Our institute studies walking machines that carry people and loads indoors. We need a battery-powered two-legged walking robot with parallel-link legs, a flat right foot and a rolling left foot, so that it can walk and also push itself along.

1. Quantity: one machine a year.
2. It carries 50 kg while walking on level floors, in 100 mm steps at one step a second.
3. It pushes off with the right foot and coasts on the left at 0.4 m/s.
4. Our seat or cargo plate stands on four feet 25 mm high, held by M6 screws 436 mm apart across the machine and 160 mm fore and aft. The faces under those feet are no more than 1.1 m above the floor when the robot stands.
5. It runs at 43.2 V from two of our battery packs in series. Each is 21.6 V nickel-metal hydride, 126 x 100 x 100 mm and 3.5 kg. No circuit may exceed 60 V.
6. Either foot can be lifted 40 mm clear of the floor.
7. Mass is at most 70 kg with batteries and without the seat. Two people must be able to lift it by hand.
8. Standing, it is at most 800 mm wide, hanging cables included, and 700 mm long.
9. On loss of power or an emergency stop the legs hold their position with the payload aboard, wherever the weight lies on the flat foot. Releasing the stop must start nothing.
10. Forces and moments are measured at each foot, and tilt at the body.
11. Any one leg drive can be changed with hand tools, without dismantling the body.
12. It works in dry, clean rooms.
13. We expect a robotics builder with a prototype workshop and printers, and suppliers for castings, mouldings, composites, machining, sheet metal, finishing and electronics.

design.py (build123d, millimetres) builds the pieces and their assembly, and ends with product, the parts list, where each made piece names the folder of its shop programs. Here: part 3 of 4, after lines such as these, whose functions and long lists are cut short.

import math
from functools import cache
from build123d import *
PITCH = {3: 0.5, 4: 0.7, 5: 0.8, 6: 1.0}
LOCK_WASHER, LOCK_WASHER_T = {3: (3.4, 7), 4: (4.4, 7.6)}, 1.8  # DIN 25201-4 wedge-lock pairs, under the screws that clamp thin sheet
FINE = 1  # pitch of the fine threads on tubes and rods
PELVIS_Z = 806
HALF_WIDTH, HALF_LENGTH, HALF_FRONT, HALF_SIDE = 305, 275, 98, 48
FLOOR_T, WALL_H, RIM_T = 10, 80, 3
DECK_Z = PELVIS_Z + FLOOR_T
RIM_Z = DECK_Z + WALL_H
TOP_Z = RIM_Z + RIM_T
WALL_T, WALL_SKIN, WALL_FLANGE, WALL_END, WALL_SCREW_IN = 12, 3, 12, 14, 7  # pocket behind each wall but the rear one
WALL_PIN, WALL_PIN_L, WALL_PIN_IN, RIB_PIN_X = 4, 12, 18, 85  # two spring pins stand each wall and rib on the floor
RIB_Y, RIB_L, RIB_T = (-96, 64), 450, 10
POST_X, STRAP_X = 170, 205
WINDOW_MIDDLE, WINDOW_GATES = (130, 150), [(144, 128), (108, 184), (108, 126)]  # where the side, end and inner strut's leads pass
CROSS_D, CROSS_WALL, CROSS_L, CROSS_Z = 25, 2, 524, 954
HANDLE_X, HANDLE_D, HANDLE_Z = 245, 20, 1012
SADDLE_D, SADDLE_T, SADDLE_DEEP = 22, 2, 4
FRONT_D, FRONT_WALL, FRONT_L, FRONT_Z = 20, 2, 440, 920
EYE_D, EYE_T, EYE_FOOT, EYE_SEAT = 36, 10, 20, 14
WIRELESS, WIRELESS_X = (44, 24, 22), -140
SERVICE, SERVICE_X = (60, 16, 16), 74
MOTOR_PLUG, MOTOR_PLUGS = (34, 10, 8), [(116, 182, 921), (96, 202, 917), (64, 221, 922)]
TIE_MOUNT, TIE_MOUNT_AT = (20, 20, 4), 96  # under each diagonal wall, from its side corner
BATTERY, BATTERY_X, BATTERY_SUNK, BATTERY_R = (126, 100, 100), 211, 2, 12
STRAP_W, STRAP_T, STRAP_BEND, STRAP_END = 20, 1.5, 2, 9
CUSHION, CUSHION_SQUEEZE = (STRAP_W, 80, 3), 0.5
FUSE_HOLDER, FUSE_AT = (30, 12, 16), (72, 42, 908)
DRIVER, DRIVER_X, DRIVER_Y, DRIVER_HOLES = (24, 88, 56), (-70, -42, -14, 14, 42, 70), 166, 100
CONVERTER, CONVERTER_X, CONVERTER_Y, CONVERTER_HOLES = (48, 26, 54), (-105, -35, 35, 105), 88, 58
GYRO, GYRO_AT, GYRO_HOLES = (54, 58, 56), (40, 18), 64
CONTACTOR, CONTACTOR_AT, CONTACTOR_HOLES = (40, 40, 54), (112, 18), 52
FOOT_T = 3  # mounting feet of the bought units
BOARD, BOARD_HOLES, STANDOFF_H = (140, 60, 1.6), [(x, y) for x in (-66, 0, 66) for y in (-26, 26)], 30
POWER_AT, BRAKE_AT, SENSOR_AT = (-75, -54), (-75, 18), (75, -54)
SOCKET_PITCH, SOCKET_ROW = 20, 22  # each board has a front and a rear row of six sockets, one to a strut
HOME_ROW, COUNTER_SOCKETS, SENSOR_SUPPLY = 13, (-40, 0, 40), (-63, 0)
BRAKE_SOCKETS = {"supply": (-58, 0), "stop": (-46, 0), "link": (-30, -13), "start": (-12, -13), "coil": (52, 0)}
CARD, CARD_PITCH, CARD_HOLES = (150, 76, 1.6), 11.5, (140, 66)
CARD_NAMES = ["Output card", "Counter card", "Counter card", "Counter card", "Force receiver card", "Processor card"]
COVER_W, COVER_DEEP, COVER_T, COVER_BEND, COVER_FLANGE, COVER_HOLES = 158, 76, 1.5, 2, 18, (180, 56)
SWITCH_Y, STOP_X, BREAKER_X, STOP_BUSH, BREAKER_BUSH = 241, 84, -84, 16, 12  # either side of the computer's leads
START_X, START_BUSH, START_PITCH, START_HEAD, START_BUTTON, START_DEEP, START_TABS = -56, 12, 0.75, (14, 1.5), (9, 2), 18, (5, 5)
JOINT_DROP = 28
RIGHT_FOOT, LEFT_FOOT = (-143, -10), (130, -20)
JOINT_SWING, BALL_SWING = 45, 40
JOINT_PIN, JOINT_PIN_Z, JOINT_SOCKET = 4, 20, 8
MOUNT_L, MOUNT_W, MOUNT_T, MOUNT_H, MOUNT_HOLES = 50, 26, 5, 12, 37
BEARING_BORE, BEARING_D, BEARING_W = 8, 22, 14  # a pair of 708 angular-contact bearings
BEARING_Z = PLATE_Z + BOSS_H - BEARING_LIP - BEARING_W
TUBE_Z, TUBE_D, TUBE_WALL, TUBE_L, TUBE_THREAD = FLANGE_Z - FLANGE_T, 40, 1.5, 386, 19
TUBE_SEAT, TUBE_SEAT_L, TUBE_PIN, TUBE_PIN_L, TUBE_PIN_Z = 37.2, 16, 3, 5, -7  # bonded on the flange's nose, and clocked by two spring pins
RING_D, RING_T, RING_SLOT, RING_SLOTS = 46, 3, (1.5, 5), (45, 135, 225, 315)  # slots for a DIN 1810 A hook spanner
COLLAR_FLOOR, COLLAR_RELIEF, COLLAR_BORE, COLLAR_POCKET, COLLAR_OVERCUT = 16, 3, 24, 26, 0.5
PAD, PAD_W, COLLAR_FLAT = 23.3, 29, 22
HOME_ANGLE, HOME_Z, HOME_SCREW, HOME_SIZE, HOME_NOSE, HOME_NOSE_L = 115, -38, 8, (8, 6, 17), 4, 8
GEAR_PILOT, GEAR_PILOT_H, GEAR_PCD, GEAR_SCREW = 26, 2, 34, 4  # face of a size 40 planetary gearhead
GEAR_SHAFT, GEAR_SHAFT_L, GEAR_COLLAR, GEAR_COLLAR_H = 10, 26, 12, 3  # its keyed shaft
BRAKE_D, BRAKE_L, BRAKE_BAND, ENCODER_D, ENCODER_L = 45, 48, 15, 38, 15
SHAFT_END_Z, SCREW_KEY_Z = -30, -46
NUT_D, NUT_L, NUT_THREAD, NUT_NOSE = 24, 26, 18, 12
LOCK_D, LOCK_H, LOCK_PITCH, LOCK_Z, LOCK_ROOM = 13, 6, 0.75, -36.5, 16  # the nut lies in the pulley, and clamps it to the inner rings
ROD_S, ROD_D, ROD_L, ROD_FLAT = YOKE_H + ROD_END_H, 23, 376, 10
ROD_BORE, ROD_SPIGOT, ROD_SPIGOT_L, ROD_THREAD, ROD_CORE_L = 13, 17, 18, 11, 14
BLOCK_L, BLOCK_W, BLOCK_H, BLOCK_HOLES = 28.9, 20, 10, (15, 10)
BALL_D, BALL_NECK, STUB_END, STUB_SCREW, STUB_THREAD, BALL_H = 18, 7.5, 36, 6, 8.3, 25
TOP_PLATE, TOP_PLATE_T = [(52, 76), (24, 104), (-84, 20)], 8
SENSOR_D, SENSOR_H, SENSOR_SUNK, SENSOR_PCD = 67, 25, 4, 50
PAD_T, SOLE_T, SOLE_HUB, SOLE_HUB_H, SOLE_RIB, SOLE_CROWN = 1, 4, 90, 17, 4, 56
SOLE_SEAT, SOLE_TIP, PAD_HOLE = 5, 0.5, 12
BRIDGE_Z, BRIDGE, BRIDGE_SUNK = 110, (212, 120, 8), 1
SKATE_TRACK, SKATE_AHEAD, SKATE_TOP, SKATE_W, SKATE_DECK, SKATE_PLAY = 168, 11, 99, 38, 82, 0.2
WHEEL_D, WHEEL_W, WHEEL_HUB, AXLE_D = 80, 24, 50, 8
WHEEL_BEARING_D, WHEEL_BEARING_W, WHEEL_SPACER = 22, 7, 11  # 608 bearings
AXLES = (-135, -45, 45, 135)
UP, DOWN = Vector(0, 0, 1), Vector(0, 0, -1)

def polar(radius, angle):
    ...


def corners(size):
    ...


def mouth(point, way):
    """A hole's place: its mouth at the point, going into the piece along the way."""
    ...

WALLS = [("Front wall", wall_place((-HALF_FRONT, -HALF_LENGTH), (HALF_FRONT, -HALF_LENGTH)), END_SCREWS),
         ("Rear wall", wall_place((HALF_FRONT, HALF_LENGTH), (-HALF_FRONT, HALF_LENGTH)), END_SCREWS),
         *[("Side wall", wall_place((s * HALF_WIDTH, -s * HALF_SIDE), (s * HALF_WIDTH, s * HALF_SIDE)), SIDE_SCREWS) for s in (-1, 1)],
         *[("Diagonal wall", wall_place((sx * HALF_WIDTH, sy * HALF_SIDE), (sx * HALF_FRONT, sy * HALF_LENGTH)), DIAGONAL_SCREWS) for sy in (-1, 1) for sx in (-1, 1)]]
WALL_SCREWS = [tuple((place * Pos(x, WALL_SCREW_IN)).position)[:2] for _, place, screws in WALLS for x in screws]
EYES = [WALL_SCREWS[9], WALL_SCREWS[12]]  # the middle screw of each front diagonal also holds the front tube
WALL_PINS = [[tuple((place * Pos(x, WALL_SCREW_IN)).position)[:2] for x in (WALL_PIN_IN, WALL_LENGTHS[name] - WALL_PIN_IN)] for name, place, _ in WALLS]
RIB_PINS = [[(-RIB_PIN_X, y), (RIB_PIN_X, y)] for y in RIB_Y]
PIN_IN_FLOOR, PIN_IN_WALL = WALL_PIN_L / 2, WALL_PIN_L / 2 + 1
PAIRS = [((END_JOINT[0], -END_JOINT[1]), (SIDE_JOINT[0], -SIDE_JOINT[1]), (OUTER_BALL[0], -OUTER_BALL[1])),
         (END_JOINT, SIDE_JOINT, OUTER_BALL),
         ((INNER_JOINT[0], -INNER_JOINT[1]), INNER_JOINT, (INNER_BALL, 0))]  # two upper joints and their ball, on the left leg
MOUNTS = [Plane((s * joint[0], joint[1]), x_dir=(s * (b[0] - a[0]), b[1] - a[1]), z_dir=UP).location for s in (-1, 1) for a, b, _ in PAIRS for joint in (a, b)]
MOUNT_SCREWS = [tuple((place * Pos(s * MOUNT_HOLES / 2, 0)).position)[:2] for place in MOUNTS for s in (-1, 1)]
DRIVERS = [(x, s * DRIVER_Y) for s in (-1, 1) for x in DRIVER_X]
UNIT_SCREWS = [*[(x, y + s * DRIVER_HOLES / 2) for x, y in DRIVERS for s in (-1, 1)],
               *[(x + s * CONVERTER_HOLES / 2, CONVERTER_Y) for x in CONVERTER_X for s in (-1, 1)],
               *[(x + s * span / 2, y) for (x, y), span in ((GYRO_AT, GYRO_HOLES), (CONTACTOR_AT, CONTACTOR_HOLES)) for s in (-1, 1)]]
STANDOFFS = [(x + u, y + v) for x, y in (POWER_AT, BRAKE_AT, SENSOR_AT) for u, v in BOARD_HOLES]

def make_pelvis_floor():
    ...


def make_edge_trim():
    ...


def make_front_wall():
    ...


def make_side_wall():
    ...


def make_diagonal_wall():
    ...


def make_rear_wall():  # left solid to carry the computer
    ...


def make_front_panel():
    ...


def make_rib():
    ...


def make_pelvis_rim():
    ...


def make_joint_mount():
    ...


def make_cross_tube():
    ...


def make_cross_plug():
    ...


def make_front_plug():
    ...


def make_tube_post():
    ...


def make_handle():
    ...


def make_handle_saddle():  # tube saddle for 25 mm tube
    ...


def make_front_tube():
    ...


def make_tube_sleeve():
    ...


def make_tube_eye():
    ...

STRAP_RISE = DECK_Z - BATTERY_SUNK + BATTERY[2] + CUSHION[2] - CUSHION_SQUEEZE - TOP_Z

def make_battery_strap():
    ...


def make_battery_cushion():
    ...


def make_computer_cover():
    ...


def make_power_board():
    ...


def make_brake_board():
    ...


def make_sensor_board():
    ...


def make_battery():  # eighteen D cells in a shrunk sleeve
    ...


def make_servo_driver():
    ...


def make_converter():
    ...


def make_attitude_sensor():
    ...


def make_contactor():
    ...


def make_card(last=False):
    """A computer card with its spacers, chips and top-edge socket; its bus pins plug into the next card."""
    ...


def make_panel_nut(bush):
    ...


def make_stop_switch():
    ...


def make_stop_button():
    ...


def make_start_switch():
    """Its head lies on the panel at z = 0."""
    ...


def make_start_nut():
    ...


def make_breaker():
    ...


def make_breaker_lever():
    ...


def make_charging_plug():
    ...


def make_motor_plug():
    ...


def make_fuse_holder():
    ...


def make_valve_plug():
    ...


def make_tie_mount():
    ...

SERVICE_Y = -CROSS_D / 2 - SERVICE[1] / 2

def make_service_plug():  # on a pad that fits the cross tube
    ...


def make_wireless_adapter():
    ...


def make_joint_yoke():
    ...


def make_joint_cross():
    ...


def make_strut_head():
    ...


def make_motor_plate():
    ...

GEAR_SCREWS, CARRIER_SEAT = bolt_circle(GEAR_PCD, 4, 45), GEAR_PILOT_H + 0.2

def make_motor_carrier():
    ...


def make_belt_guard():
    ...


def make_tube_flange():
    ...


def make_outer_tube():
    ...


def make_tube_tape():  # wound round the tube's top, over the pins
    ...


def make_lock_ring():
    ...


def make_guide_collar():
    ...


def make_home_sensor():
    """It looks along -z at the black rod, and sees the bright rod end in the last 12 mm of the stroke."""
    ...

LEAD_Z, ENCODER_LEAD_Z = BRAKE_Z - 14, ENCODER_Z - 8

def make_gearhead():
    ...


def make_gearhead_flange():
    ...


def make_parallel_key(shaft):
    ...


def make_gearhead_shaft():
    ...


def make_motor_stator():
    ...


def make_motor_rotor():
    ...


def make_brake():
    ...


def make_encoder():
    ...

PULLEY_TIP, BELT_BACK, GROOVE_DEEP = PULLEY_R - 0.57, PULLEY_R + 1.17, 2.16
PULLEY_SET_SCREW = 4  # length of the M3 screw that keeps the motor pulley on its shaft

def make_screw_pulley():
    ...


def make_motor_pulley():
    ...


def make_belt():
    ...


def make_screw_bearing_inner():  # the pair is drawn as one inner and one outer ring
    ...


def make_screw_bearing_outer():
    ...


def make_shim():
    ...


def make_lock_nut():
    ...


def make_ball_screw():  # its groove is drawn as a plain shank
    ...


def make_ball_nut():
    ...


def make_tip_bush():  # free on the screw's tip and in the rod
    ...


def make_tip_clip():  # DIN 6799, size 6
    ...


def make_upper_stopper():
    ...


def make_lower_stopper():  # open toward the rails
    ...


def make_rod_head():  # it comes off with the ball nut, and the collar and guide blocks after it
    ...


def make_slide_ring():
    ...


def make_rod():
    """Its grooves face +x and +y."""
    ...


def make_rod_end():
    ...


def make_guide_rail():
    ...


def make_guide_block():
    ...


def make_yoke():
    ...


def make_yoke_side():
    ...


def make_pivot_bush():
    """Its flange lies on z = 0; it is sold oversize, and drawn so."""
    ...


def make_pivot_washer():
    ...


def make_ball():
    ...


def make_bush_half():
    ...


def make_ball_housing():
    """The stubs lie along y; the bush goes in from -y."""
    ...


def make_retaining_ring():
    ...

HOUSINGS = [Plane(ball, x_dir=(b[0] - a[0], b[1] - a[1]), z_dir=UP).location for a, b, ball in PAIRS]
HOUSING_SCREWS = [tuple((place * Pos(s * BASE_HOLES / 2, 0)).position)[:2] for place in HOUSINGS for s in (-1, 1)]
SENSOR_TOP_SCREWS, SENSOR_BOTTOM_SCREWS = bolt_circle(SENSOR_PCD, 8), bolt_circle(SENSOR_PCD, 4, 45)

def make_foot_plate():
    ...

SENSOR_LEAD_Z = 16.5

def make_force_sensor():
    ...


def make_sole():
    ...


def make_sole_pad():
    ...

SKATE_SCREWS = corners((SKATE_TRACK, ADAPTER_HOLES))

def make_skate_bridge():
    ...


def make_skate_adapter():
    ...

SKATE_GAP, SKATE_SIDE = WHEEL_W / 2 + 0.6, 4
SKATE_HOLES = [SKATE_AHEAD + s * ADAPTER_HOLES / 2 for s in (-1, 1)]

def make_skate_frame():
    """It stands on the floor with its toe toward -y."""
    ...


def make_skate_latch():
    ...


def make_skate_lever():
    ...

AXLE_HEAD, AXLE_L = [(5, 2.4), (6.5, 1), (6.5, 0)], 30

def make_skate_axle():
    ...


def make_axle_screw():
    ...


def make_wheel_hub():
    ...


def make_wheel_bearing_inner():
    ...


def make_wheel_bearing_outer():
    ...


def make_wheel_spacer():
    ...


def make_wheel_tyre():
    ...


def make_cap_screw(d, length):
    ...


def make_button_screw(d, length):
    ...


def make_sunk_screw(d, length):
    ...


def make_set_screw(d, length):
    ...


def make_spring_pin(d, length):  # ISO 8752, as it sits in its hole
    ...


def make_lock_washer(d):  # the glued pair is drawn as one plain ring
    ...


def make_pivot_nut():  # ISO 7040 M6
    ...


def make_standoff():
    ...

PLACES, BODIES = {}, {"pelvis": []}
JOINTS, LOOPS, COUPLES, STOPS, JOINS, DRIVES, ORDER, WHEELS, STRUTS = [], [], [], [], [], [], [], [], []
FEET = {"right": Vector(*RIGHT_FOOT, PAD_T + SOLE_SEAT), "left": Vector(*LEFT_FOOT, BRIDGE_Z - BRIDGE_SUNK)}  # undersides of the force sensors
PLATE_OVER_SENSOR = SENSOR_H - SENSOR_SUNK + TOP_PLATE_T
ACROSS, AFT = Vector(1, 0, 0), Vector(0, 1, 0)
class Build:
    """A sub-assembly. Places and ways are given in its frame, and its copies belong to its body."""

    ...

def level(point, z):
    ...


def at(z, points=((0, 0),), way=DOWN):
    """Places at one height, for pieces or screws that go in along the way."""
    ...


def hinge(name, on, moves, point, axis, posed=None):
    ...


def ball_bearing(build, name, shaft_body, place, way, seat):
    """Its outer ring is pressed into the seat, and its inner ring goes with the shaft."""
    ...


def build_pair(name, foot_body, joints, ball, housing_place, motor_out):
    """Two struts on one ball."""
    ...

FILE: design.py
def build_skate(name, foot_body, frame):
    skate = Build(name, foot_body, frame)
    skate.step([*skate.place("Skate frame", Pos()), *skate.place("Skate latch", Pos()), *skate.place("Skate lever", Pos())])
    for y in AXLES:
        body = f"wheel {len(WHEELS) + 1}"
        wheel = Build(body, body, frame * mouth((0, y, WHEEL_D / 2), ACROSS))
        hub, tyre = wheel.place("Wheel hub", Pos()) + wheel.place("Wheel tyre", Pos())
        wheel.step([hub, tyre])
        for s in (-1, 1):
            ball_bearing(wheel, "Wheel bearing", foot_body, mouth((0, 0, s * WHEEL_W / 2), UP * s), UP * s, hub)
            if s < 0:
                wheel.on(foot_body).fit("Wheel spacer", Pos(0, 0, WHEEL_BEARING_W - WHEEL_W / 2), travel=20)
        skate.take(wheel, DOWN, WHEEL_D)
        hinge(body, foot_body, body, wheel.point(0, 0, 0), -ACROSS)
        WHEELS.append([body, tyre])
    for name, s in (("Skate axle", -1), ("Axle screw", 1)):
        skate.fit(name, *[mouth((s * (SKATE_GAP + SKATE_SIDE), y, WHEEL_D / 2), ACROSS * -s) for y in AXLES], way=ACROSS * s, travel=AXLE_L + 5)
    return skate


def build_leg(robot, side, sign):
    """Three pairs hung under the pelvis, and the foot under them. The right top plate is a left one turned round."""
    foot = robot.on(side + " foot", Pos(FEET[side]))
    plate = foot.on(foot.body, foot.frame * Pos(0, 0, PLATE_OVER_SENSOR) * Rot(0, 0, 90 - 90 * sign))
    for k, name in enumerate(("front", "rear", "inner")):
        housing = plate.frame * HOUSINGS[k if sign > 0 or k == 2 else 1 - k] * Pos(0, 0, BALL_H)
        joints = [Vector(sign * x, y, PELVIS_Z - JOINT_DROP) for x, y in PAIRS[k][:2]]
        ball = f"{side} {name} ball"
        robot.take(build_pair(ball, foot.body, joints, housing.position, housing, name == "inner"), DOWN, 40)
        across = UP.cross(joints[1] - joints[0]).normalized()
        pins = robot.place("Spring pin 4x26", *[mouth(joint + UP * JOINT_PIN_Z - across * MOUNT_W / 2, -across) for joint in joints])
        robot.step(pins, across * math.copysign(1, across.dot(joints[0] + joints[1])), 30)
        JOINS.extend([pin, f"Joint mount-{pin.split('-')[1]}", "press"] for pin in pins)
        if k == 0:
            JOINTS.append({"name": side + " ankle", "type": "ball", "on": ball, "moves": foot.body, "at": housing.position, "axis": UP, "range": [-BALL_SWING, BALL_SWING]})
        else:
            LOOPS.append({"between": [ball, foot.body], "at": housing.position, "type": "ball"})
    sensed = Build(side + " foot plate", foot.body, plate.frame)
    sensed.fit("Foot plate", Pos())
    sensed.on(foot.body, foot.frame).fit("Force sensor", Pos(), way=DOWN, travel=20)
    sensed.screw("Cap screw M4x10", *at(0, SENSOR_TOP_SCREWS))
    foot.take(sensed, DOWN, 30)
    plate.screw("Sunk screw M4x16", *at(-TOP_PLATE_T, HOUSING_SCREWS, UP))
    if side == "right":
        sole = foot.fit("Sole", Pos(0, 0, -SOLE_SEAT), way=DOWN, travel=30)
        foot.screw("Sunk screw M5x12", *at(-SOLE_SEAT, SENSOR_BOTTOM_SCREWS, UP))
        JOINS.append([foot.fit("Sole pad", Pos(0, 0, -SOLE_SEAT - PAD_T), way=DOWN, travel=20), sole, "glue"])
    else:
        roller = Build("roller foot", foot.body, Pos(LEFT_FOOT))
        roller.fit("Skate bridge", Pos(0, 0, BRIDGE_Z))
        tracks = (-SKATE_TRACK / 2, SKATE_TRACK / 2)
        roller.fit("Skate adapter", *[Pos(x, 0, BRIDGE_Z - BRIDGE[2]) for x in tracks], way=DOWN, travel=20)
        for name, x in zip(("inner skate", "outer skate"), tracks):
            roller.take(build_skate(name, foot.body, roller.frame * Pos(x, -SKATE_AHEAD)), DOWN, 50)
        roller.screw("Sunk screw M5x20", *at(BRIDGE_Z, SKATE_SCREWS))
        foot.take(roller, DOWN, 40)
        foot.screw("Sunk screw M5x14", *at(BRIDGE_SUNK - BRIDGE[2], SENSOR_BOTTOM_SCREWS, UP))


def build_frame(robot):
    """The floor, walls and ribs of the pelvis, with the twelve joint mounts."""
    floor = robot.fit("Pelvis floor", Pos(0, 0, PELVIS_Z))
    robot.wind("Edge trim", *[Pos(0, 0, PELVIS_Z + FLOOR_T / 2) * Rot(x, y, 0) for x in (0, 180) for y in (0, 180)])  # a strip, pushed on round each window and drawn as a closed ring
    ribs = [("Rib", Pos(0, y, DECK_Z), [Pos(x, 0) for x in (-POST_X, 0, POST_X)]) for y in RIB_Y]
    walls = [(name, place, [Pos(x, WALL_SCREW_IN) for x in screws]) for name, place, screws in WALLS]
    for (name, place, screws), points in zip(walls + ribs, WALL_PINS + RIB_PINS):  # each bar is pushed onto its pins, and screwed before the next comes
        pins = robot.place("Spring pin 4x12", *at(DECK_Z - PIN_IN_FLOOR, points))
        robot.step(pins, UP, 20)
        bar = robot.fit(name, place, travel=WALL_H + 10)
        robot.screw("Sunk screw M4x20", *[mouth(level((place * screw).position, PELVIS_Z), UP) for screw in screws])
        JOINS.extend([pin, piece, "press"] for pin in pins for piece in (floor, bar))
    robot.fit("Joint mount", *[Pos(0, 0, PELVIS_Z) * place for place in MOUNTS], way=DOWN, travel=20)
    robot.screw("Cap screw M5x14", *at(PELVIS_Z - MOUNT_T, MOUNT_SCREWS, UP))
    ties = robot.place("Tie mount", *[Plane(level((place * Pos(TIE_MOUNT_AT, TIE_MOUNT[1] / 2 + 2)).position, PELVIS_Z), x_dir=Plane(place).x_dir, z_dir=UP).location
                                     for name, place, _ in WALLS if name == "Diagonal wall"])
    robot.step(ties, DOWN, 20)
    JOINS.extend([tie, floor, "glue"] for tie in ties)
    panel = robot.fit("Front panel", Plane((0, -HALF_LENGTH, DECK_Z + WALL_H / 2), x_dir=ACROSS, z_dir=-AFT).location, way=-AFT, travel=20)
    JOINS.append([panel, "Front wall-1", "glue"])


def build_electrics(robot):
    lift = WALL_H + 10
    robot.fit("Servo driver", *[Pos(x, y, DECK_Z) for x, y in DRIVERS], travel=lift)
    robot.fit("Converter 24 V", Pos(CONVERTER_X[0], CONVERTER_Y, DECK_Z), travel=lift)
    robot.fit("Converter 12 V", *[Pos(x, CONVERTER_Y, DECK_Z) for x in CONVERTER_X[1:3]], travel=lift)
    robot.fit("Converter 5 V", Pos(CONVERTER_X[3], CONVERTER_Y, DECK_Z), travel=lift)
    robot.fit("Attitude sensor", Pos(*GYRO_AT, DECK_Z), travel=lift)
    robot.fit("Contactor", Pos(*CONTACTOR_AT, DECK_Z), travel=lift)
    robot.screw("Cap screw M3x8", *at(DECK_Z + FOOT_T, UNIT_SCREWS), travel=lift)
    robot.fit("Standoff", *at(DECK_Z, STANDOFFS), travel=lift)
    for name, place in (("Power board", POWER_AT), ("Brake board", BRAKE_AT), ("Sensor board", SENSOR_AT)):
        robot.fit(name, Pos(*place, DECK_Z + STANDOFF_H))
    robot.screw("Cap screw M3x6", *at(DECK_Z + STANDOFF_H + BOARD[2], STANDOFFS), travel=60)
    computer = robot.on("pelvis", Plane((0, HALF_LENGTH, DECK_Z + WALL_H / 2), x_dir=-ACROSS, z_dir=AFT).location)
    for k, name in enumerate(CARD_NAMES):
        computer.fit(name, Pos(0, 0, k * CARD_PITCH), travel=20)
    computer.screw("Cap screw M4x80", *at(len(CARD_NAMES) * CARD_PITCH, corners(CARD_HOLES)))
    computer.fit("Computer cover", Pos(), travel=COVER_DEEP + 5)
    computer.fit("Lock washer M3", *at(COVER_T, corners(COVER_HOLES)), travel=COVER_DEEP + 10)
    computer.screw("Cap screw M3x8", *at(COVER_T + LOCK_WASHER_T, corners(COVER_HOLES)), travel=COVER_DEEP + 10)

def build_top(robot):
    """The rim with its switches, the batteries, and the tubes and handles over them."""
    rim = Build("rim", "pelvis")
    rim.fit("Pelvis rim", Pos(0, 0, RIM_Z))
    rim.fit("Start switch", Pos(START_X, SWITCH_Y, TOP_Z), travel=30)
    rim.fit("Start switch nut", Pos(START_X, SWITCH_Y, RIM_Z), way=DOWN, travel=30)
    for body, nut, knob, x in (("Stop switch", "Stop switch nut", "Stop button", STOP_X), ("Breaker", "Breaker nut", "Breaker lever", BREAKER_X)):
        rim.fit(body, Pos(x, SWITCH_Y, RIM_Z), way=DOWN, travel=20)
        rim.fit(nut, Pos(x, SWITCH_Y, TOP_Z), travel=20)
        rim.fit(knob, Pos(x, SWITCH_Y, RIM_Z + 10), travel=20)
    robot.take(rim)
    rim_screws = [point for point in WALL_SCREWS if point not in EYES] + [(0, y) for y in RIB_Y]
    robot.fit("Lock washer M4", *at(TOP_Z, rim_screws), travel=15)
    robot.screw("Button screw M4x12", *at(TOP_Z + LOCK_WASHER_T, rim_screws))
    robot.fit("Battery", *[Pos(s * BATTERY_X, 0, DECK_Z - BATTERY_SUNK) for s in (-1, 1)], travel=BATTERY[2])
    for s in (-1, 1):
        cushion = robot.fit("Battery cushion", Pos(s * STRAP_X, 0, TOP_Z + STRAP_RISE - CUSHION[2]), travel=30)
        JOINS.append([cushion, robot.fit("Battery strap", Pos(s * STRAP_X, 0, TOP_Z), travel=30), "glue"])
    robot.screw("Button screw M4x12", *at(TOP_Z + STRAP_T, [(s * STRAP_X, y) for s in (-1, 1) for y in RIB_Y]))

    front = Build("front tube", "pelvis", Pos(0, EYES[0][1], FRONT_Z))
    front.fit("Front tube", Pos())
    for x, _ in EYES:
        out = ACROSS * math.copysign(1, x)
        front.fit("Tube eye", Plane((x, 0, 0), x_dir=AFT, z_dir=ACROSS).location, way=out, travel=40)
        front.fit("Tube sleeve", Plane(Vector(x, 0, 0) + out * EYE_T / 2, x_dir=UP, z_dir=-out).location, way=out, travel=80)
        front.fit("Front plug", Plane(out * FRONT_L / 2, x_dir=UP, z_dir=-out).location, way=out, travel=50)
    robot.take(front, travel=30)
    robot.screw("Cap screw M4x45", *at(FRONT_Z + EYE_SEAT, EYES))

    posts, grips = ([(s * x, y) for s in (-1, 1) for y in RIB_Y] for x in (POST_X, HANDLE_X))
    handles = Build("handles", "pelvis")
    seat = CROSS_Z + CROSS_D / 2 + SADDLE_T
    handles.fit("Cross tube", *at(CROSS_Z, [(0, y) for y in RIB_Y]))
    for out in (-ACROSS, ACROSS):
        handles.fit("Cross plug", *[Plane(out * CROSS_L / 2 + Vector(0, y, CROSS_Z), x_dir=UP, z_dir=-out).location for y in RIB_Y], way=out, travel=110)
    handles.fit("Handle saddle", *at(seat, grips), travel=20)
    handles.fit("Handle", *at(seat, grips[::2]), travel=20)
    handles.screw("Cap screw M6x35", *at(CROSS_Z - CROSS_D / 2, grips, UP))
    robot.fit("Tube post", *at(TOP_Z, posts), travel=30)
    robot.take(handles, travel=30)
    robot.screw("Cap screw M5x80", *at(CROSS_Z + CROSS_D / 2, posts))


def build_robot():
    robot = Build("robot", "pelvis")
    build_frame(robot)
    build_leg(robot, "right", -1)
    build_leg(robot, "left", 1)
    build_electrics(robot)
    build_top(robot)
    return robot


def stride(right, left):
    """The extension of every strut when each foot is shifted so far from where it stands."""
    shifts = [Vector(right)] * 6 + [Vector(left)] * 6
    return {f"strut {s['n']}": round((s["ball"] + shift - s["joint"]).length - (s["ball"] - s["joint"]).length, 2) for s, shift in zip(STRUTS, shifts)}


def skating():
    """One stroke: the weight goes over the skates, the sole steps ahead and pushes back, and the robot coasts while it swings home."""
    x = -75
    keys = [((x, 0, 0), (x, 0, 0), 0, 0.7), ((x, -70, 70), (x, 30, 0), 0, 0.6), ((x, -150, 0), (x, 70, 0), 0, 0.6),
            *[((x, -150 + 80 * k, 0), (x, 70 - 16 * k, 0), 80 * k, 0.2 + 0.2 / k ** 2) for k in range(1, 7)],
            ((x, 250, 70), (x, -20, 0), 680, 0.6), ((x, 80, 80), (x, -8, 0), 880, 0.7), ((x, 0, 30), (x, 0, 0), 990, 0.6), ((x, 0, 0), (x, 0, 0), 1010, 0.4),
            ((0, 0, 0), (0, 0, 0), 1010, 0.6)]
    return [{"move": {**stride(right, left), "roll": roll}, "seconds": round(seconds, 2), "steady": True} for right, left, roll, seconds in keys]


def copies(name, piece):
    return [place * piece for place in PLACES[name]]


# ---------------------------------------------------------------- harness

CABLES = []
PAD_Z = DECK_Z + STANDOFF_H + BOARD[2] + 1
CARD_TOP = DECK_Z + WALL_H / 2 + CARD[1] / 2
BATTERY_TOP = DECK_Z - BATTERY_SUNK + BATTERY[2]
LOOM_Z = TOP_Z + 24  # most leads lie at this height, between the rim and the cross tubes
RED_WIRE, BLACK_WIRE, BLUE_WIRE, WHITE_WIRE, GREY_WIRE = "#c4202a plastic", "black rubber", "#2a55b0 plastic", "#dcd8cc plastic", "#8b8d8c plastic"


def cable(d, finish, *guide):
    """A cable that runs from the first point of its guide to the last, and touches the middle of each leg between.

    A point is on the pelvis unless it comes as (body, point).
    """
    bodies, spots = zip(*[(p[0], Vector(p[1])) if isinstance(p, tuple) and isinstance(p[0], str) else ("pelvis", Vector(p)) for p in guide])
    through = []
    for k, (a, b) in enumerate(zip(spots, spots[1:])):
        last = k == len(spots) - 2
        spot = a if k == 0 else b if last else (a + b) / 2
        through.append([bodies[k + last], [round(v, 1) for v in spot], [round(v, 3) for v in (b - a).normalized()]])
    CABLES.append({"d": d, "finish": finish, "through": through})


def descent(origin, end):
    """The guide from a point over the pelvis, level to above a socket and down into it."""
    above = level(end, origin.Z)
    run = origin - above
    return [above + run.normalized() * 42] * (run.length > 84) + [above, end]


def arch(start, end, height, *via):
    """The guide from one upright socket, over the top of the pelvis, down into another."""
    via = [Vector(point) if len(point) == 3 else level(point, height) for point in via]
    return [*descent(level(via[0] if via else end, height), start)[::-1], *via, *descent(level(via[-1] if via else start, height), end)]


def twin(d, start, end, height, *via, gap=4):
    """A red and a black lead, side by side."""
    for finish, s in ((RED_WIRE, -0.5), (BLACK_WIRE, 0.5)):
        cable(d, finish, *[point + ACROSS * gap * s - UP * d * s * (point.Z >= height) for point in arch(start, end, height, *via)])


def socket(board, x, y):
    return Vector(board[0] + x, board[1] + y, PAD_Z)


def card_socket(k, x):
    return Vector(x, HALF_LENGTH + (k + 0.5) * CARD_PITCH, CARD_TOP)


def motor_lead(strut, x):
    """From the outlet on the brake, up beside the motor."""
    out = BRAKE_D / 2 + 1.5
    return [strut["motor"].point(*p) for p in ((x, out, LEAD_Z), (x, out + 18, LEAD_Z), (2 * x, out + 24, LEAD_Z + 60), (3 * x, out + 14, -20))]


def encoder_lead(strut):
    """It hangs in a loop under the motor."""
    out, z = ENCODER_D / 2 + 5, ENCODER_LEAD_Z
    return [strut["motor"].point(*p) for p in ((0, out, z), (0, out + 16, z - 6), (0, out + 14, z - 52), (0, out + 48, z - 52), (0, out + 42, z + 40), (0, out + 22, -20))]


def home_lead(strut):
    """It climbs the tube, and goes round the back of it if the window lies on the other side."""
    case, collar = strut["case"], strut["collar"]
    side, outside, rise = strut["motor"].way(AFT), collar.way(AFT), case.way(UP)
    top = collar.point(*polar(COLLAR_FLAT + HOME_SIZE[1] / 2, HOME_ANGLE), HOME_Z + (HOME_SCREW + HOME_SIZE[2]) / 2)
    points = [top, top + rise * 12 + outside * 4, top + rise * 60 + outside * 8, case.point(0, 0, -270) + outside * 30]
    if outside.dot(side) < 0:
        points += [case.point(-26, 0, -210) + outside * 22, case.point(-30, 0, -160) + side * 26]
    return [*points, case.point(0, 0, -110) + side * 36, case.point(10, 0, -70) + side * 40]


def wire_strut(robot, strut, column):
    """Motor, brake, encoder and home sensor, up through a window of the floor; supply and command to the driver."""
    sx, sy = math.copysign(1, strut["joint"].X), math.copysign(1, strut["joint"].Y)
    rank = min(column, 5 - column)  # the side, the end or the inner strut
    gate = Vector(sx * WINDOW_GATES[rank][0], sy * WINDOW_GATES[rank][1])
    driver = Vector(DRIVER_X[column] - 3, sy * DRIVER_Y, DECK_Z + DRIVER[2] + 6)
    outlet, row, lift = (column - 2.5) * SOCKET_PITCH, sy * SOCKET_ROW, 3 * rank
    leads = [(2.8, RED_WIRE, motor_lead(strut, -5), driver + AFT * sy * 30), (2.8, BLACK_WIRE, motor_lead(strut, -1.8), driver + AFT * sy * 25),
             (2, RED_WIRE, motor_lead(strut, 1.8), socket(BRAKE_AT, outlet - 1.25, row)), (2, BLUE_WIRE, motor_lead(strut, 5), socket(BRAKE_AT, outlet + 1.25, row)),
             (3, GREY_WIRE, encoder_lead(strut), socket(SENSOR_AT, outlet, row)), (2.4, BLACK_WIRE, home_lead(strut), socket(SENSOR_AT, outlet, sy * HOME_ROW))]

    # The motor's two leads part at a plug that lies over the drivers
    plug = Vector(sx * MOTOR_PLUGS[rank][0], sy * MOTOR_PLUGS[rank][1], MOTOR_PLUGS[rank][2])
    robot.fit("Motor plug", Pos(plug), travel=40)
    for k, (d, finish, below, end) in enumerate(leads):
        slot = gate + Vector(5 * (k % 3 - 1), 5 * (k // 3) - 2.5)
        sag = level((below[-1] + slot) / 2 + strut["motor"].way(AFT) * 18, PELVIS_Z - 60 + 4 * k)
        guide = [*[(strut["case"].body, p) for p in below], sag, level(slot, PELVIS_Z - 22), level(slot, DECK_Z + 26)]
        if rank == 0 and k < 4:  # spare length, behind the window of the wall
            guide += [Vector(sx * (190 + 7 * k), sy * (127 - 4 * k), DECK_Z + 22 + 5 * k), Vector(sx * (200 + 5 * k), sy * (122 - 3 * k), DECK_Z + 66)]
        if k < 2:
            pole = plug + AFT * sy * (2 - 4 * k)
            inlet, outlet_side = pole + ACROSS * sx * MOTOR_PLUG[0] / 2, pole - ACROSS * sx * MOTOR_PLUG[0] / 2
            cable(d, finish, *guide, level(inlet + Vector(sx * 16, -sy * 12), RIM_Z - 22), inlet + Vector(sx * 22, 0, 2), inlet)
            cable(d, finish, outlet_side, outlet_side - ACROSS * sx * 12, level(end, plug.Z - 3), end)
        else:
            height = LOOM_Z + lift + 2 * k - 10
            over = [Vector(slot.X, sy * 134, RIM_Z - 8), Vector(slot.X, sy * 126, height)] if rank == 1 else [level(slot, height)]
            cable(d, finish, *guide, *over, *descent(over[-1], end))

    # The front drivers' supply is draped over the cross tube
    start, supply = socket(POWER_AT, outlet, row), driver - AFT * sy * 32
    if sy < 0:
        x = start.X + 3 * column - 6
        twin(3, start, supply, LOOM_Z + 20, (start.X + 14, RIB_Y[0] + 24, CROSS_Z + 22), (x + 30, RIB_Y[0] - 24, CROSS_Z + 28 + lift))
    else:
        twin(3, start, supply, LOOM_Z + 5 + lift)
    command = driver - AFT * sy * 20
    cable(2.6, WHITE_WIRE if rank == 1 else BLACK_WIRE, *arch(card_socket(0, 20 * column - 50 + 4 * sy), command, LOOM_Z + 9 + rank + 2 * sy, (command.X + 8 * sy, 210)))


def wire_supply(robot):
    plus, minus = (Vector(s * (BATTERY_X - 45), 20, BATTERY_TOP) for s in (-1, 1))
    breaker, stop = Vector(BREAKER_X, SWITCH_Y - 9.5, RIM_Z - 10), Vector(STOP_X, SWITCH_Y - 11, RIM_Z - 10)
    start = Vector(START_X, SWITCH_Y - 1.1, TOP_Z - START_DEEP - START_TABS[1] + 2)
    terminal = [Vector(CONTACTOR_AT[0] + u, CONTACTOR_AT[1] + v, DECK_Z + CONTACTOR[2] + 6) for u, v in corners((22, 22))]
    converters = [Vector(x, CONVERTER_Y, DECK_Z + CONVERTER[2] + 6) for x in CONVERTER_X]

    def into(switch, x):
        """Down between the middle drivers' leads, and along under the shelf."""
        aside = -0.7 * switch.X
        return [switch + Vector(x + aside, -30, 44), switch + Vector(x + aside, -20 - x / 2, 2), switch + Vector(x, -22, 0), switch + Vector(x, 0, 0)]

    # The packs are in series through the service plug on the front cross tube
    JOINS.append([robot.fit("Service plug", Pos(SERVICE_X, RIB_Y[0], CROSS_Z), way=-AFT, travel=30), "Cross tube-1", "glue"])  # on foam tape
    ends = [Vector(SERVICE_X + s * SERVICE[0] / 2, RIB_Y[0] + SERVICE_Y, CROSS_Z) for s in (-1, 1)]
    cable(4, RED_WIRE, plus - AFT * 40, plus + Vector(0, -40, 26), (-195, -65, 978), (-190, -125, 978), (-110, -150, 934), (-40, -150, 938), ends[0] - ACROSS * 30, ends[0])
    cable(4, RED_WIRE, minus - AFT * 40, minus + Vector(0, -40, 30), (195, -60, 982), (200, -125, 975), ends[1] + ACROSS * 50, ends[1])
    cable(4, RED_WIRE, plus, plus + UP * 22, (-120, 70, 932), (-60, 170, 938), *into(breaker, -8))
    cable(4, RED_WIRE, *into(breaker, 8)[::-1], (40, 140, 934), level(terminal[3], LOOM_Z), terminal[3])
    cable(4, RED_WIRE, *arch(terminal[2], socket(POWER_AT, 3.6, 0), LOOM_Z + 20, (20, -30)))
    cable(4, BLACK_WIRE, *arch(minus, socket(POWER_AT, -3.6, 0), LOOM_Z + 26, (40, -10)))

    # The converters hang on the breaker, ahead of the contactor, through a fuse of their own
    robot.fit("Fuse holder", Pos(FUSE_AT), travel=20)
    fused, live = (Vector(FUSE_AT) + ACROSS * s * FUSE_HOLDER[0] / 2 for s in (-1, 1))
    cable(3, RED_WIRE, terminal[3], level(terminal[3], live.Z), live)
    for k, converter in enumerate(converters):
        bend = fused + Vector(-28, 0, k)
        cable(2, RED_WIRE, fused, bend, *descent(level(bend + AFT * 22, LOOM_Z - 8 + 3 * k), converter - ACROSS * 16))
        cable(2, BLACK_WIRE, *arch(minus, converter - ACROSS * 11, LOOM_Z + 9 + 2 * k))
    twin(2, converters[0] + ACROSS * 12, socket(BRAKE_AT, *BRAKE_SOCKETS["supply"]), LOOM_Z - 5)
    twin(2, converters[3] + ACROSS * 12, socket(SENSOR_AT, *SENSOR_SUPPLY), LOOM_Z + 7)
    twin(2.6, converters[3] + ACROSS * 3, card_socket(5, 0), LOOM_Z + 17)
    for k in (1, 2):
        twin(2, converters[k] + ACROSS * 12, card_socket(5, 30 * k - 45), LOOM_Z + 13)

    # Stop loop, start button, contactor coil, and the six-core link to the computer
    for k, (finish, s) in enumerate(((RED_WIRE, -1), (BLACK_WIRE, 1))):
        for name, switch, gap, tabs, height in (("stop", stop, 2, 5, LOOM_Z + 10), ("start", start, 1.25, START_TABS[0] / 2, LOOM_Z + 3)):
            cable(2, finish, *descent(level(switch, height), socket(BRAKE_AT, *BRAKE_SOCKETS[name]) + ACROSS * gap * s)[::-1], *into(switch, tabs * s))
        cable(1.6, finish, *arch(socket(BRAKE_AT, *BRAKE_SOCKETS["coil"]) + ACROSS * 1.25 * s, terminal[k], LOOM_Z - 16 + 4 * k))
    cable(4.5, GREY_WIRE, *arch(socket(BRAKE_AT, *BRAKE_SOCKETS["link"]), card_socket(0, 0), LOOM_Z + 11))

    # Signals to the computer
    for k, x in enumerate(COUNTER_SOCKETS):
        cable(5, GREY_WIRE, *arch(socket(SENSOR_AT, x, 0), card_socket(k + 1, 20 * k + 10), LOOM_Z + 12, (60 + 12 * k, 150)))
    cable(4, BLACK_WIRE, *arch(Vector(*GYRO_AT, DECK_Z + GYRO[2] + 6), card_socket(5, 40), LOOM_Z + 13))
    JOINS.append([robot.fit("Wireless adapter", Pos(WIRELESS_X, RIB_Y[0], CROSS_Z), travel=30), "Cross tube-1", "glue"])  # on foam tape
    lead = Vector(WIRELESS_X, RIB_Y[0] + WIRELESS[1] / 2, CROSS_Z + CROSS_D / 2 + 8)
    loops = [(150, -25, 972), (195, -62, 982), (216, -75, 1030), (218, -5, 1035), (220, 35, 980), (222, -30, 978), (226, -50, 1040), (226, 20, 1065), (222, 70, 1000), (205, 120, 935)]
    cable(5, BLACK_WIRE, lead, lead + AFT * 34, (-40, -55, 955), (60, -65, 995), *loops, card_socket(5, 52) + UP * 50, card_socket(5, 52))


def wire_outside(robot):
    """The force sensors' cables, with their spare length coiled at the right handle, and the loose leads."""
    sensor = {side: FEET[side] + Vector(0, SENSOR_D / 2 + 6, SENSOR_LEAD_Z) for side in FEET}
    coil = [Vector(-268 - 0.4 * k + 2 * math.sin(k), 58 + (82 - 10 * (k // 6 % 5)) * math.cos(k * math.pi / 3), 968 + (48 - 4 * (k // 6 % 5)) * math.sin(k * math.pi / 3)) for k in range(59)]
    right = [(-296, 135, 915), (-305, 122, 745), (-335, 150, 546), (-385, 190, 399), (-415, 230, 235), (-385, 245, 100), (-290, 270, 3), (-255, 185, 4)]
    cable(5, BLACK_WIRE, card_socket(4, -40), card_socket(4, -40) + UP * 50, (-190, 210, 925), *coil, *right,
          ("right foot", sensor["right"] + Vector(-50, 110, 8)), ("right foot", sensor["right"] + Vector(0, 70, 0)), ("right foot", sensor["right"]))
    hank = [Vector(-196 + (38 - 2 * (k // 6 % 3)) * math.sin(k * math.pi / 3), -15 + (62 - 3 * (k // 6 % 2)) * math.cos(k * math.pi / 3), 922 + 0.9 * k) for k in range(1, 54)]
    left = [(-215, 130, 935), (-272, 150, 915), (-300, 140, 736), (-293, 160, 573), (-255, 200, 398), (-160, 235, 230), (-54, 230, 160), (70, 205, 130)]
    cable(5, BLACK_WIRE, card_socket(4, -25), card_socket(4, -25) + UP * 45, (-140, 205, 936), (-215, 110, 924), (-212, 50, 921), *hank, (-200, 50, 985), (-198, 95, 985), *left,
          ("left foot", sensor["left"] + Vector(0, 130, 0)), ("left foot", sensor["left"]))

    # Each pack has its charging lead, and the right one a second for its thermistor
    for s, tip, way, via in ((1, (300, -134, 974), (0, -0.25, 1), [(290, -50, 935), (305, -112, 905)]),
                             (-1, (-340, 60, 912), (-1, 0, 0.35), [(-290, 20, 928)]), (-1, (-344, 30, 923), (-1, 0, 1), [(-292, -10, 926)])):
        tip, way = Vector(tip), Vector(way).normalized()
        robot.fit("Charging plug", Plane(tip, z_dir=way).location, way=way, travel=20)
        for finish, dy in ((RED_WIRE, -2), (BLACK_WIRE, 2)):
            start = Vector(s * (BATTERY_X + 50), via[0][1] / 2 + dy, BATTERY_TOP)
            cable(2.6, finish, start, start + UP * 18, *[Vector(p) + AFT * dy for p in via], tip - way * 20 + AFT * dy, tip + AFT * dy)

    # Four spare leads of the output card hang unplugged, clear of the struts
    hanging = [(BLACK_WIRE, [(-315, 117, 770), (-397, 112, 695), (-374, 103, 592), (-338, 100, 590), (-316, 112, 608)]),
               (WHITE_WIRE, [(-325, 110, 840), (-373, 101, 754), (-364, 83, 685), (-342, 86, 642), (-325, 103, 656)]),
               (RED_WIRE, [(-322, 100, 870), (-340, 86, 815), (-334, 72, 770), (-336, 60, 700), (-330, 52, 632)]),
               (BLACK_WIRE, [(-305, 95, 850), (-330, 92, 790), (-327, 82, 745), (-321, 68, 700), (-318, 66, 683)])]
    for k, (finish, points) in enumerate(hanging):
        start = card_socket(0, (-42, -38, -22, -18)[k])
        way = Vector(points[-1]) - Vector(points[-2])
        robot.fit("Valve plug", Plane(points[-1], z_dir=way).location, way=-ACROSS, travel=40)
        cable(2.6, finish, start, start + UP * 36, (-135, 280 - 5 * k, 914), (-235, 105 + 4 * k, 908 + 3 * k), (-296, 92 + 5 * k, 916), *points)


def wire_robot(robot):
    for row in ([s for s in STRUTS if s["joint"].Y < 0], [s for s in STRUTS if s["joint"].Y > 0]):
        for column, strut in enumerate(sorted(row, key=lambda s: s["joint"].X)):
            wire_strut(robot, strut, column)
    wire_supply(robot)
    wire_outside(robot)
    ORDER.extend(robot.steps)


# ---------------------------------------------------------------- the product

AL6061, AL5052, AL7075, STEEL = "aluminium 6061-T6", "aluminium 5052-H32", "aluminium 7075-T6", "alloy steel 42CrMo4"
ACETAL, ACRYLIC, RUBBER, FR4 = "acetal (POM)", "acrylic", "rubber", "FR4"
RED, BLACK = "#a3121c anodised aluminium", "#17181a anodised aluminium"


def thread(male, d, start, end, pitch=None):
    return {"male": male, "d": d, "pitch": pitch or PITCH[d], "from": list(start), "to": list(end)}


def axial(male, d, z0, z1, pitch=None, points=((0, 0),)):
    return [thread(male, d, (x, y, z0), (x, y, z1), pitch) for x, y in points]


THREADS = {
    "Outer tube": axial(True, TUBE_D, -TUBE_L, TUBE_THREAD - TUBE_L, FINE),
    "Lock ring": axial(False, TUBE_D, 0, RING_T, FINE),
    "Guide collar": axial(False, TUBE_D, 0, COLLAR_RELIEF - COLLAR_FLOOR, FINE),
    "Rod": axial(False, NUT_THREAD, ROD_L, ROD_L - ROD_THREAD, FINE),
    "Ball": [t for s in (-1, 1) for t in axial(True, STUB_SCREW, s * STUB_END, s * (STUB_END - STUB_THREAD))],
    "Ball screw": axial(True, BEARING_BORE, LOCK_Z - 1 - BEARING_Z, SHAFT_END_Z - BEARING_Z, LOCK_PITCH),
    "Ball nut": axial(True, NUT_THREAD, 0, -NUT_NOSE, FINE),
    "Lock nut": axial(False, BEARING_BORE, 0, LOCK_H, LOCK_PITCH),
    "Gearhead": axial(False, GEAR_SCREW, 0, -8, points=GEAR_SCREWS),
    "Guide block": [thread(False, 3, (BLOCK_H, y, z), (BLOCK_H - 3.2, y, z)) for y, z in corners(BLOCK_HOLES)],
    "Motor pulley": [thread(False, 3, (0, PULLEY_TIP - GROOVE_DEEP, 0), (0, GEAR_SHAFT / 2, 0))],
    "Force sensor": axial(False, 4, SENSOR_H, SENSOR_H - 8, points=SENSOR_TOP_SCREWS) + axial(False, 5, 0, 9, points=SENSOR_BOTTOM_SCREWS),
    "Skate frame": axial(False, 5, SKATE_TOP, SKATE_TOP - 12, points=[(0, y) for y in SKATE_HOLES]),
    "Skate axle": axial(False, 5, -AXLE_L, 12 - AXLE_L), "Axle screw": axial(True, 5, 0, -12),
    "Standoff": axial(True, 3, 0, -6) + axial(False, 3, STANDOFF_H, STANDOFF_H - 7),
    "Stop switch": axial(True, STOP_BUSH, 0, 10, FINE), "Stop switch nut": axial(False, STOP_BUSH, 0, 3, FINE),
    "Start switch": axial(True, START_BUSH, 0, -START_BUSH, START_PITCH), "Start switch nut": axial(False, START_BUSH, 0, -3, START_PITCH),
    "Breaker": axial(True, BREAKER_BUSH, 0, 10, FINE), "Breaker nut": axial(False, BREAKER_BUSH, 0, 3, FINE),
}


def threads_of(name):
    return {"threads": THREADS[name]} if name in THREADS else {}


def made(name, material, finish):
    return {name: {"folder": name.lower().replace(" ", "_"), "material": material, "finish": finish, **threads_of(name)}}


def bought(sold_as, *parts, **more):
    """A bought unit; each of its parts is a name, a finish, a material and its grams."""
    return {name: {"bought": sold_as, "finish": finish, "material": material, "grams": grams, **threads_of(name), **more} for name, finish, material, grams in parts}


def standard_parts():
    norms = {"Cap screw": "ISO4762", "Sunk screw": "ISO10642", "Button screw": "ISO7380", "Set screw": "ISO4026"}
    return {name: {"bought": f"{norm} {name.split()[-1]}"} for name in PLACES for kind, norm in norms.items() if name.startswith(kind)}


if __name__ == "__main__":
    wire_robot(build_robot())
    assembly = Compound(children=[
        *copies("Pelvis floor", make_pelvis_floor()),  # Pelvis floor
        *copies("Edge trim", make_edge_trim()),  # Edge trim
        *copies("Front wall", make_front_wall()),  # Front wall
        *copies("Rear wall", make_rear_wall()),  # Rear wall
        *copies("Side wall", make_side_wall()),  # Side wall
        *copies("Diagonal wall", make_diagonal_wall()),  # Diagonal wall
        *copies("Rib", make_rib()),  # Rib
        *copies("Joint mount", make_joint_mount()),  # Joint mount
        *copies("Tie mount", make_tie_mount()),  # Tie mount
        *copies("Front panel", make_front_panel()),  # Front panel
        *copies("Yoke", make_yoke()),  # Yoke
        *copies("Pivot bush", make_pivot_bush()),  # Pivot bush
        *copies("Rod end", make_rod_end()),  # Rod end
        *copies("Rod", make_rod()),  # Rod
        *copies("Guide rail", make_guide_rail()),  # Guide rail
        *copies("Guide block", make_guide_block()),  # Guide block
        *copies("Guide collar", make_guide_collar()),  # Guide collar
        *copies("Home sensor", make_home_sensor()),  # Home sensor
        *copies("Rod head", make_rod_head()),  # Rod head
        *copies("Slide ring", make_slide_ring()),  # Slide ring
        *copies("Lower stopper", make_lower_stopper()),  # Lower stopper
        *copies("Ball screw", make_ball_screw()),  # Ball screw
        *copies("Ball nut", make_ball_nut()),  # Ball nut
        *copies("Tip bush", make_tip_bush()),  # Tip bush
        *copies("Tip clip", make_tip_clip()),  # Tip clip
        *copies("Upper stopper", make_upper_stopper()),  # Upper stopper
        *copies("Outer tube", make_outer_tube()),  # Outer tube
        *copies("Lock ring", make_lock_ring()),  # Lock ring
        *copies("Tube flange", make_tube_flange()),  # Tube flange
        *copies("Tube tape", make_tube_tape()),  # Tube tape
        *copies("Shim", make_shim()),  # Shim
        *copies("Screw bearing outer", make_screw_bearing_outer()),  # Screw bearing outer
        *copies("Screw bearing inner", make_screw_bearing_inner()),  # Screw bearing inner
        *copies("Parallel key", make_parallel_key(GEAR_SHAFT)),  # Parallel key
        *copies("Screw key", make_parallel_key(BEARING_BORE)),  # Screw key
        *copies("Motor plate", make_motor_plate()),  # Motor plate
        *copies("Lock nut", make_lock_nut()),  # Lock nut
        *copies("Motor carrier", make_motor_carrier()),  # Motor carrier
        *copies("Motor stator", make_motor_stator()),  # Motor stator
        *copies("Gearhead", make_gearhead()),  # Gearhead
        *copies("Gearhead flange", make_gearhead_flange()),  # Gearhead flange
        *copies("Brake", make_brake()),  # Brake
        *copies("Encoder", make_encoder()),  # Encoder
        *copies("Motor rotor", make_motor_rotor()),  # Motor rotor
        *copies("Gearhead shaft", make_gearhead_shaft()),  # Gearhead shaft
        *copies("Motor pulley", make_motor_pulley()),  # Motor pulley
        *copies("Screw pulley", make_screw_pulley()),  # Screw pulley
        *copies("Belt", make_belt()),  # Belt
        *copies("Strut head", make_strut_head()),  # Strut head
        *copies("Belt guard", make_belt_guard()),  # Belt guard
        *copies("Joint yoke", make_joint_yoke()),  # Joint yoke
        *copies("Joint cross", make_joint_cross()),  # Joint cross
        *copies("Ball housing", make_ball_housing()),  # Ball housing
        *copies("Bush half", make_bush_half()),  # Bush half
        *copies("Ball", make_ball()),  # Ball
        *copies("Retaining ring", make_retaining_ring()),  # Retaining ring
        *copies("Yoke side", make_yoke_side()),  # Yoke side
        *copies("Pivot washer", make_pivot_washer()),  # Pivot washer
        *copies("Pivot nut", make_pivot_nut()),  # Pivot nut
        *copies("Foot plate", make_foot_plate()),  # Foot plate
        *copies("Force sensor", make_force_sensor()),  # Force sensor
        *copies("Sole", make_sole()),  # Sole
        *copies("Sole pad", make_sole_pad()),  # Sole pad
        *copies("Skate bridge", make_skate_bridge()),  # Skate bridge
        *copies("Skate adapter", make_skate_adapter()),  # Skate adapter
        *copies("Skate frame", make_skate_frame()),  # Skate frame
        *copies("Skate latch", make_skate_latch()),  # Skate latch
        *copies("Skate lever", make_skate_lever()),  # Skate lever
        *copies("Wheel hub", make_wheel_hub()),  # Wheel hub
        *copies("Wheel tyre", make_wheel_tyre()),  # Wheel tyre
        *copies("Wheel bearing outer", make_wheel_bearing_outer()),  # Wheel bearing outer
        *copies("Wheel bearing inner", make_wheel_bearing_inner()),  # Wheel bearing inner
        *copies("Wheel spacer", make_wheel_spacer()),  # Wheel spacer
        *copies("Skate axle", make_skate_axle()),  # Skate axle
        *copies("Axle screw", make_axle_screw()),  # Axle screw
        *copies("Servo driver", make_servo_driver()),  # Servo driver
        *copies("Converter 24 V", make_converter()),  # Converter 24 V
        *copies("Converter 12 V", make_converter()),  # Converter 12 V
        *copies("Converter 5 V", make_converter()),  # Converter 5 V
        *copies("Attitude sensor", make_attitude_sensor()),  # Attitude sensor
        *copies("Contactor", make_contactor()),  # Contactor
        *copies("Standoff", make_standoff()),  # Standoff
        *copies("Power board", make_power_board()),  # Power board
        *copies("Brake board", make_brake_board()),  # Brake board
        *copies("Sensor board", make_sensor_board()),  # Sensor board
        *copies("Output card", make_card()),  # Output card
        *copies("Counter card", make_card()),  # Counter card
        *copies("Force receiver card", make_card()),  # Force receiver card
        *copies("Processor card", make_card(last=True)),  # Processor card
        *copies("Computer cover", make_computer_cover()),  # Computer cover
        *copies("Pelvis rim", make_pelvis_rim()),  # Pelvis rim
        *copies("Start switch", make_start_switch()),  # Start switch
        *copies("Start switch nut", make_start_nut()),  # Start switch nut
        *copies("Stop switch", make_stop_switch()),  # Stop switch
        *copies("Stop switch nut", make_panel_nut(STOP_BUSH)),  # Stop switch nut
        *copies("Stop button", make_stop_button()),  # Stop button
        *copies("Breaker", make_breaker()),  # Breaker
        *copies("Breaker nut", make_panel_nut(BREAKER_BUSH)),  # Breaker nut
        *copies("Breaker lever", make_breaker_lever()),  # Breaker lever
        *copies("Battery", make_battery()),  # Battery
        *copies("Battery cushion", make_battery_cushion()),  # Battery cushion
        *copies("Battery strap", make_battery_strap()),  # Battery strap
        *copies("Front tube", make_front_tube()),  # Front tube
        *copies("Tube eye", make_tube_eye()),  # Tube eye
        *copies("Tube sleeve", make_tube_sleeve()),  # Tube sleeve
        *copies("Front plug", make_front_plug()),  # Front plug
        *copies("Cross tube", make_cross_tube()),  # Cross tube
        *copies("Cross plug", make_cross_plug()),  # Cross plug
        *copies("Handle saddle", make_handle_saddle()),  # Handle saddle
        *copies("Handle", make_handle()),  # Handle
        *copies("Tube post", make_tube_post()),  # Tube post
        *copies("Motor plug", make_motor_plug()),  # Motor plug
        *copies("Service plug", make_service_plug()),  # Service plug
        *copies("Fuse holder", make_fuse_holder()),  # Fuse holder
        *copies("Wireless adapter", make_wireless_adapter()),  # Wireless adapter
        *copies("Charging plug", make_charging_plug()),  # Charging plug
        *copies("Valve plug", make_valve_plug()),  # Valve plug
        *copies("Button screw M3x5", make_button_screw(3, 5)),  # Button screw M3x5
        *copies("Button screw M3x6", make_button_screw(3, 6)),  # Button screw M3x6
        *copies("Button screw M3x12", make_button_screw(3, 12)),  # Button screw M3x12
        *copies("Button screw M4x12", make_button_screw(4, 12)),  # Button screw M4x12
        *copies("Cap screw M3x6", make_cap_screw(3, 6)),  # Cap screw M3x6
        *copies("Cap screw M3x8", make_cap_screw(3, 8)),  # Cap screw M3x8
        *copies("Cap screw M3x12", make_cap_screw(3, 12)),  # Cap screw M3x12
        *copies("Cap screw M3x35", make_cap_screw(3, 35)),  # Cap screw M3x35
        *copies("Cap screw M3x50", make_cap_screw(3, 50)),  # Cap screw M3x50
        *copies("Cap screw M4x10", make_cap_screw(4, 10)),  # Cap screw M4x10
        *copies("Cap screw M4x16", make_cap_screw(4, 16)),  # Cap screw M4x16
        *copies("Cap screw M4x45", make_cap_screw(4, 45)),  # Cap screw M4x45
        *copies("Cap screw M4x80", make_cap_screw(4, 80)),  # Cap screw M4x80
        *copies("Cap screw M5x14", make_cap_screw(5, 14)),  # Cap screw M5x14
        *copies("Cap screw M5x80", make_cap_screw(5, 80)),  # Cap screw M5x80
        *copies("Cap screw M6x35", make_cap_screw(6, 35)),  # Cap screw M6x35
        *copies("Lock washer M3", make_lock_washer(3)),  # Lock washer M3
        *copies("Lock washer M4", make_lock_washer(4)),  # Lock washer M4
        *copies("Set screw M3x4", make_set_screw(3, PULLEY_SET_SCREW)),  # Set screw M3x4
        *copies("Spring pin 3x5", make_spring_pin(TUBE_PIN, TUBE_PIN_L)),  # Spring pin 3x5
        *copies("Spring pin 4x12", make_spring_pin(WALL_PIN, WALL_PIN_L)),  # Spring pin 4x12
        *copies("Spring pin 4x26", make_spring_pin(JOINT_PIN, 26)),  # Spring pin 4x26
        *copies("Spring pin 4x40", make_spring_pin(JOINT_PIN, 40)),  # Spring pin 4x40
        *copies("Sunk screw M4x12", make_sunk_screw(4, 12)),  # Sunk screw M4x12
        *copies("Sunk screw M4x16", make_sunk_screw(4, 16)),  # Sunk screw M4x16
        *copies("Sunk screw M4x20", make_sunk_screw(4, 20)),  # Sunk screw M4x20
        *copies("Sunk screw M5x12", make_sunk_screw(5, 12)),  # Sunk screw M5x12
        *copies("Sunk screw M5x14", make_sunk_screw(5, 14)),  # Sunk screw M5x14
        *copies("Sunk screw M5x20", make_sunk_screw(5, 20)),  # Sunk screw M5x20
    ])

    pieces = {
        **made("Pelvis floor", AL6061, "aluminium"),
        **made("Front wall", AL6061, "aluminium"),
        **made("Rear wall", AL6061, "aluminium"),
        **made("Side wall", AL6061, "aluminium"),
        **made("Diagonal wall", AL6061, "aluminium"),
        **made("Rib", AL6061, "aluminium"),
        **made("Pelvis rim", AL5052, "aluminium"),
        **made("Front panel", ACRYLIC, "black plastic"),
        **made("Joint mount", AL6061, BLACK),
        **made("Cross tube", AL6061, "aluminium"),
        **made("Tube post", AL6061, BLACK),
        **made("Handle", AL6061, "black paint"),
        **made("Front tube", AL6061, "aluminium"),
        **made("Tube sleeve", AL6061, "aluminium"),
        **made("Tube eye", ACETAL, "black plastic"),
        **made("Cross plug", AL6061, "aluminium"),
        **made("Front plug", ACETAL, "black plastic"),
        **made("Battery strap", AL5052, "aluminium"),
        **made("Battery cushion", RUBBER, "black rubber"),
        **made("Computer cover", AL5052, "aluminium"),
        **made("Power board", FR4, "green"),
        **made("Brake board", FR4, "green"),
        **made("Sensor board", FR4, "green"),
        **made("Strut head", AL6061, BLACK),
        **made("Motor plate", AL6061, RED),
        **made("Motor carrier", AL6061, RED),
        **made("Belt guard", ACETAL, "black plastic"),
        **made("Tube flange", AL6061, BLACK),
        **made("Outer tube", AL6061, RED),
        **made("Lock ring", AL6061, "aluminium"),
        **made("Guide collar", AL6061, BLACK),
        **made("Tip bush", ACETAL, "white plastic"),
        **made("Upper stopper", RUBBER, "black rubber"),
        **made("Lower stopper", RUBBER, "black rubber"),
        **made("Rod head", AL6061, "aluminium"),
        **made("Rod", AL6061, BLACK),
        **made("Rod end", AL6061, "aluminium"),
        **made("Yoke", AL5052, "aluminium"),
        **made("Yoke side", AL5052, "aluminium"),
        **made("Ball", STEEL, "nickel"),
        **made("Bush half", ACETAL, "white plastic"),
        **made("Ball housing", AL5052, "aluminium"),
        **made("Foot plate", AL6061, BLACK),
        **made("Sole", AL7075, BLACK),
        **made("Sole pad", RUBBER, "#d9cf9e rubber"),
        **made("Skate bridge", AL6061, "aluminium"),
        **made("Skate adapter", AL6061, "aluminium"),

        **bought("DC servo motor 24 V 150 W, 0.18 N m at 6 A, up to 12000 rpm, with size 40 planetary gearbox 10:1, holding brake 24 V 9 W 0.6 N m and encoder 5 V 500 lines",
                 ("Gearhead", "black paint", "steel", 240), ("Gearhead flange", "steel", "steel", 30), ("Gearhead shaft", "steel", "steel", 80),
                 ("Motor stator", "black paint", "steel", 330), ("Motor rotor", "copper", "copper", 150), ("Brake", "aluminium", "aluminium", 105), ("Encoder", "black plastic", "plastic", 20)),
        **bought("rolled ball screw 12 x 12 with round nut, ends machined with thread and keyway", ("Ball screw", "steel", "steel", 350), ("Ball nut", "steel", "steel", 65)),
        **bought("angular-contact ball bearing pair 708, 8 x 22 x 14", ("Screw bearing outer", "steel", "steel", 15), ("Screw bearing inner", "steel", "steel", 9)),
        **bought("self-locking bearing nut M8 x 0.75", ("Lock nut", "blackened steel", "steel", 4)),
        **bought("miniature profile rail guide size 9, 400 long, with its block", ("Guide rail", "steel", "stainless steel", 150), ("Guide block", "steel", "stainless steel", 16)),
        **bought("timing pulley HTD 5M, 16 teeth, 15 wide, without flanges, bored 8 with keyway and recess", ("Screw pulley", "aluminium", "aluminium", 14)),
        **bought("timing pulley HTD 5M, 16 teeth, 15 wide, bored 10 with keyway", ("Motor pulley", "aluminium", "aluminium", 17)),
        **bought("timing belt HTD 200-5M-15", ("Belt", "black rubber", "rubber", 11)),
        **bought("parallel key DIN6885 A 3 x 3 x 16, steel C45", ("Parallel key", "bright steel", "steel C45", 1.1)),
        **bought("parallel key DIN6885 A 2 x 2 x 16, steel C45", ("Screw key", "bright steel", "steel C45", 0.5)),
        **bought("shim ring 16 x 22 x 0.5, steel, DIN 988", ("Shim", "steel", "steel", 0.7)),
        **bought("guide strip 4 x 1.55 of filled PTFE, cut to a ring for a 37 mm bore", ("Slide ring", "#5a4a3a plastic", "PTFE", 2), flexible=True),
        **bought("red vinyl tape 25 wide, three turns", ("Tube tape", "#c0141c plastic", "PVC", 2), flexible=True),
        **bought("flanged composite bush 8 x 10 x 5.5, flange 15", ("Pivot bush", "tin-plated steel", "mild steel strip with sintered bronze and PTFE lining", 1.9)),
        **bought("needle-bearing universal joint 20 x 48, bore 10", ("Joint yoke", "steel", "steel", 15), ("Joint cross", "steel", "steel", 6)),
        **{f"Wheel bearing {ring}": {"bought": "BEARING 608"} for ring in ("outer", "inner")},
        "Pivot washer": {"bought": "ISO7089 M6"},
        "Pivot nut": {"bought": "ISO7040 M6", "finish": "blackened steel"},
        "Tip clip": {"bought": "DIN6799 6"},
        **bought("wedge-lock washer pair M3, DIN 25201-4, 3.4 x 7 x 1.8", ("Lock washer M3", "zinc steel", "steel", 0.3)),
        **bought("wedge-lock washer pair M4, DIN 25201-4, 4.4 x 7.6 x 1.8", ("Lock washer M4", "zinc steel", "steel", 0.4)),
        **bought("slotted spring pin ISO 8752 3 x 5, heavy duty", ("Spring pin 3x5", "blackened steel", "spring steel", 0.2)),
        **bought("slotted spring pin ISO 8752 4 x 12, heavy duty", ("Spring pin 4x12", "blackened steel", "spring steel", 0.7)),
        **bought("slotted spring pin ISO 8752 4 x 26, heavy duty", ("Spring pin 4x26", "blackened steel", "spring steel", 1.5)),
        **bought("slotted spring pin ISO 8752 4 x 40, heavy duty", ("Spring pin 4x40", "blackened steel", "spring steel", 2.4)),
        **bought("flat-wire retaining ring without lugs, for a 22 mm bore", ("Retaining ring", "blackened steel", "spring steel", 1), flexible=True),
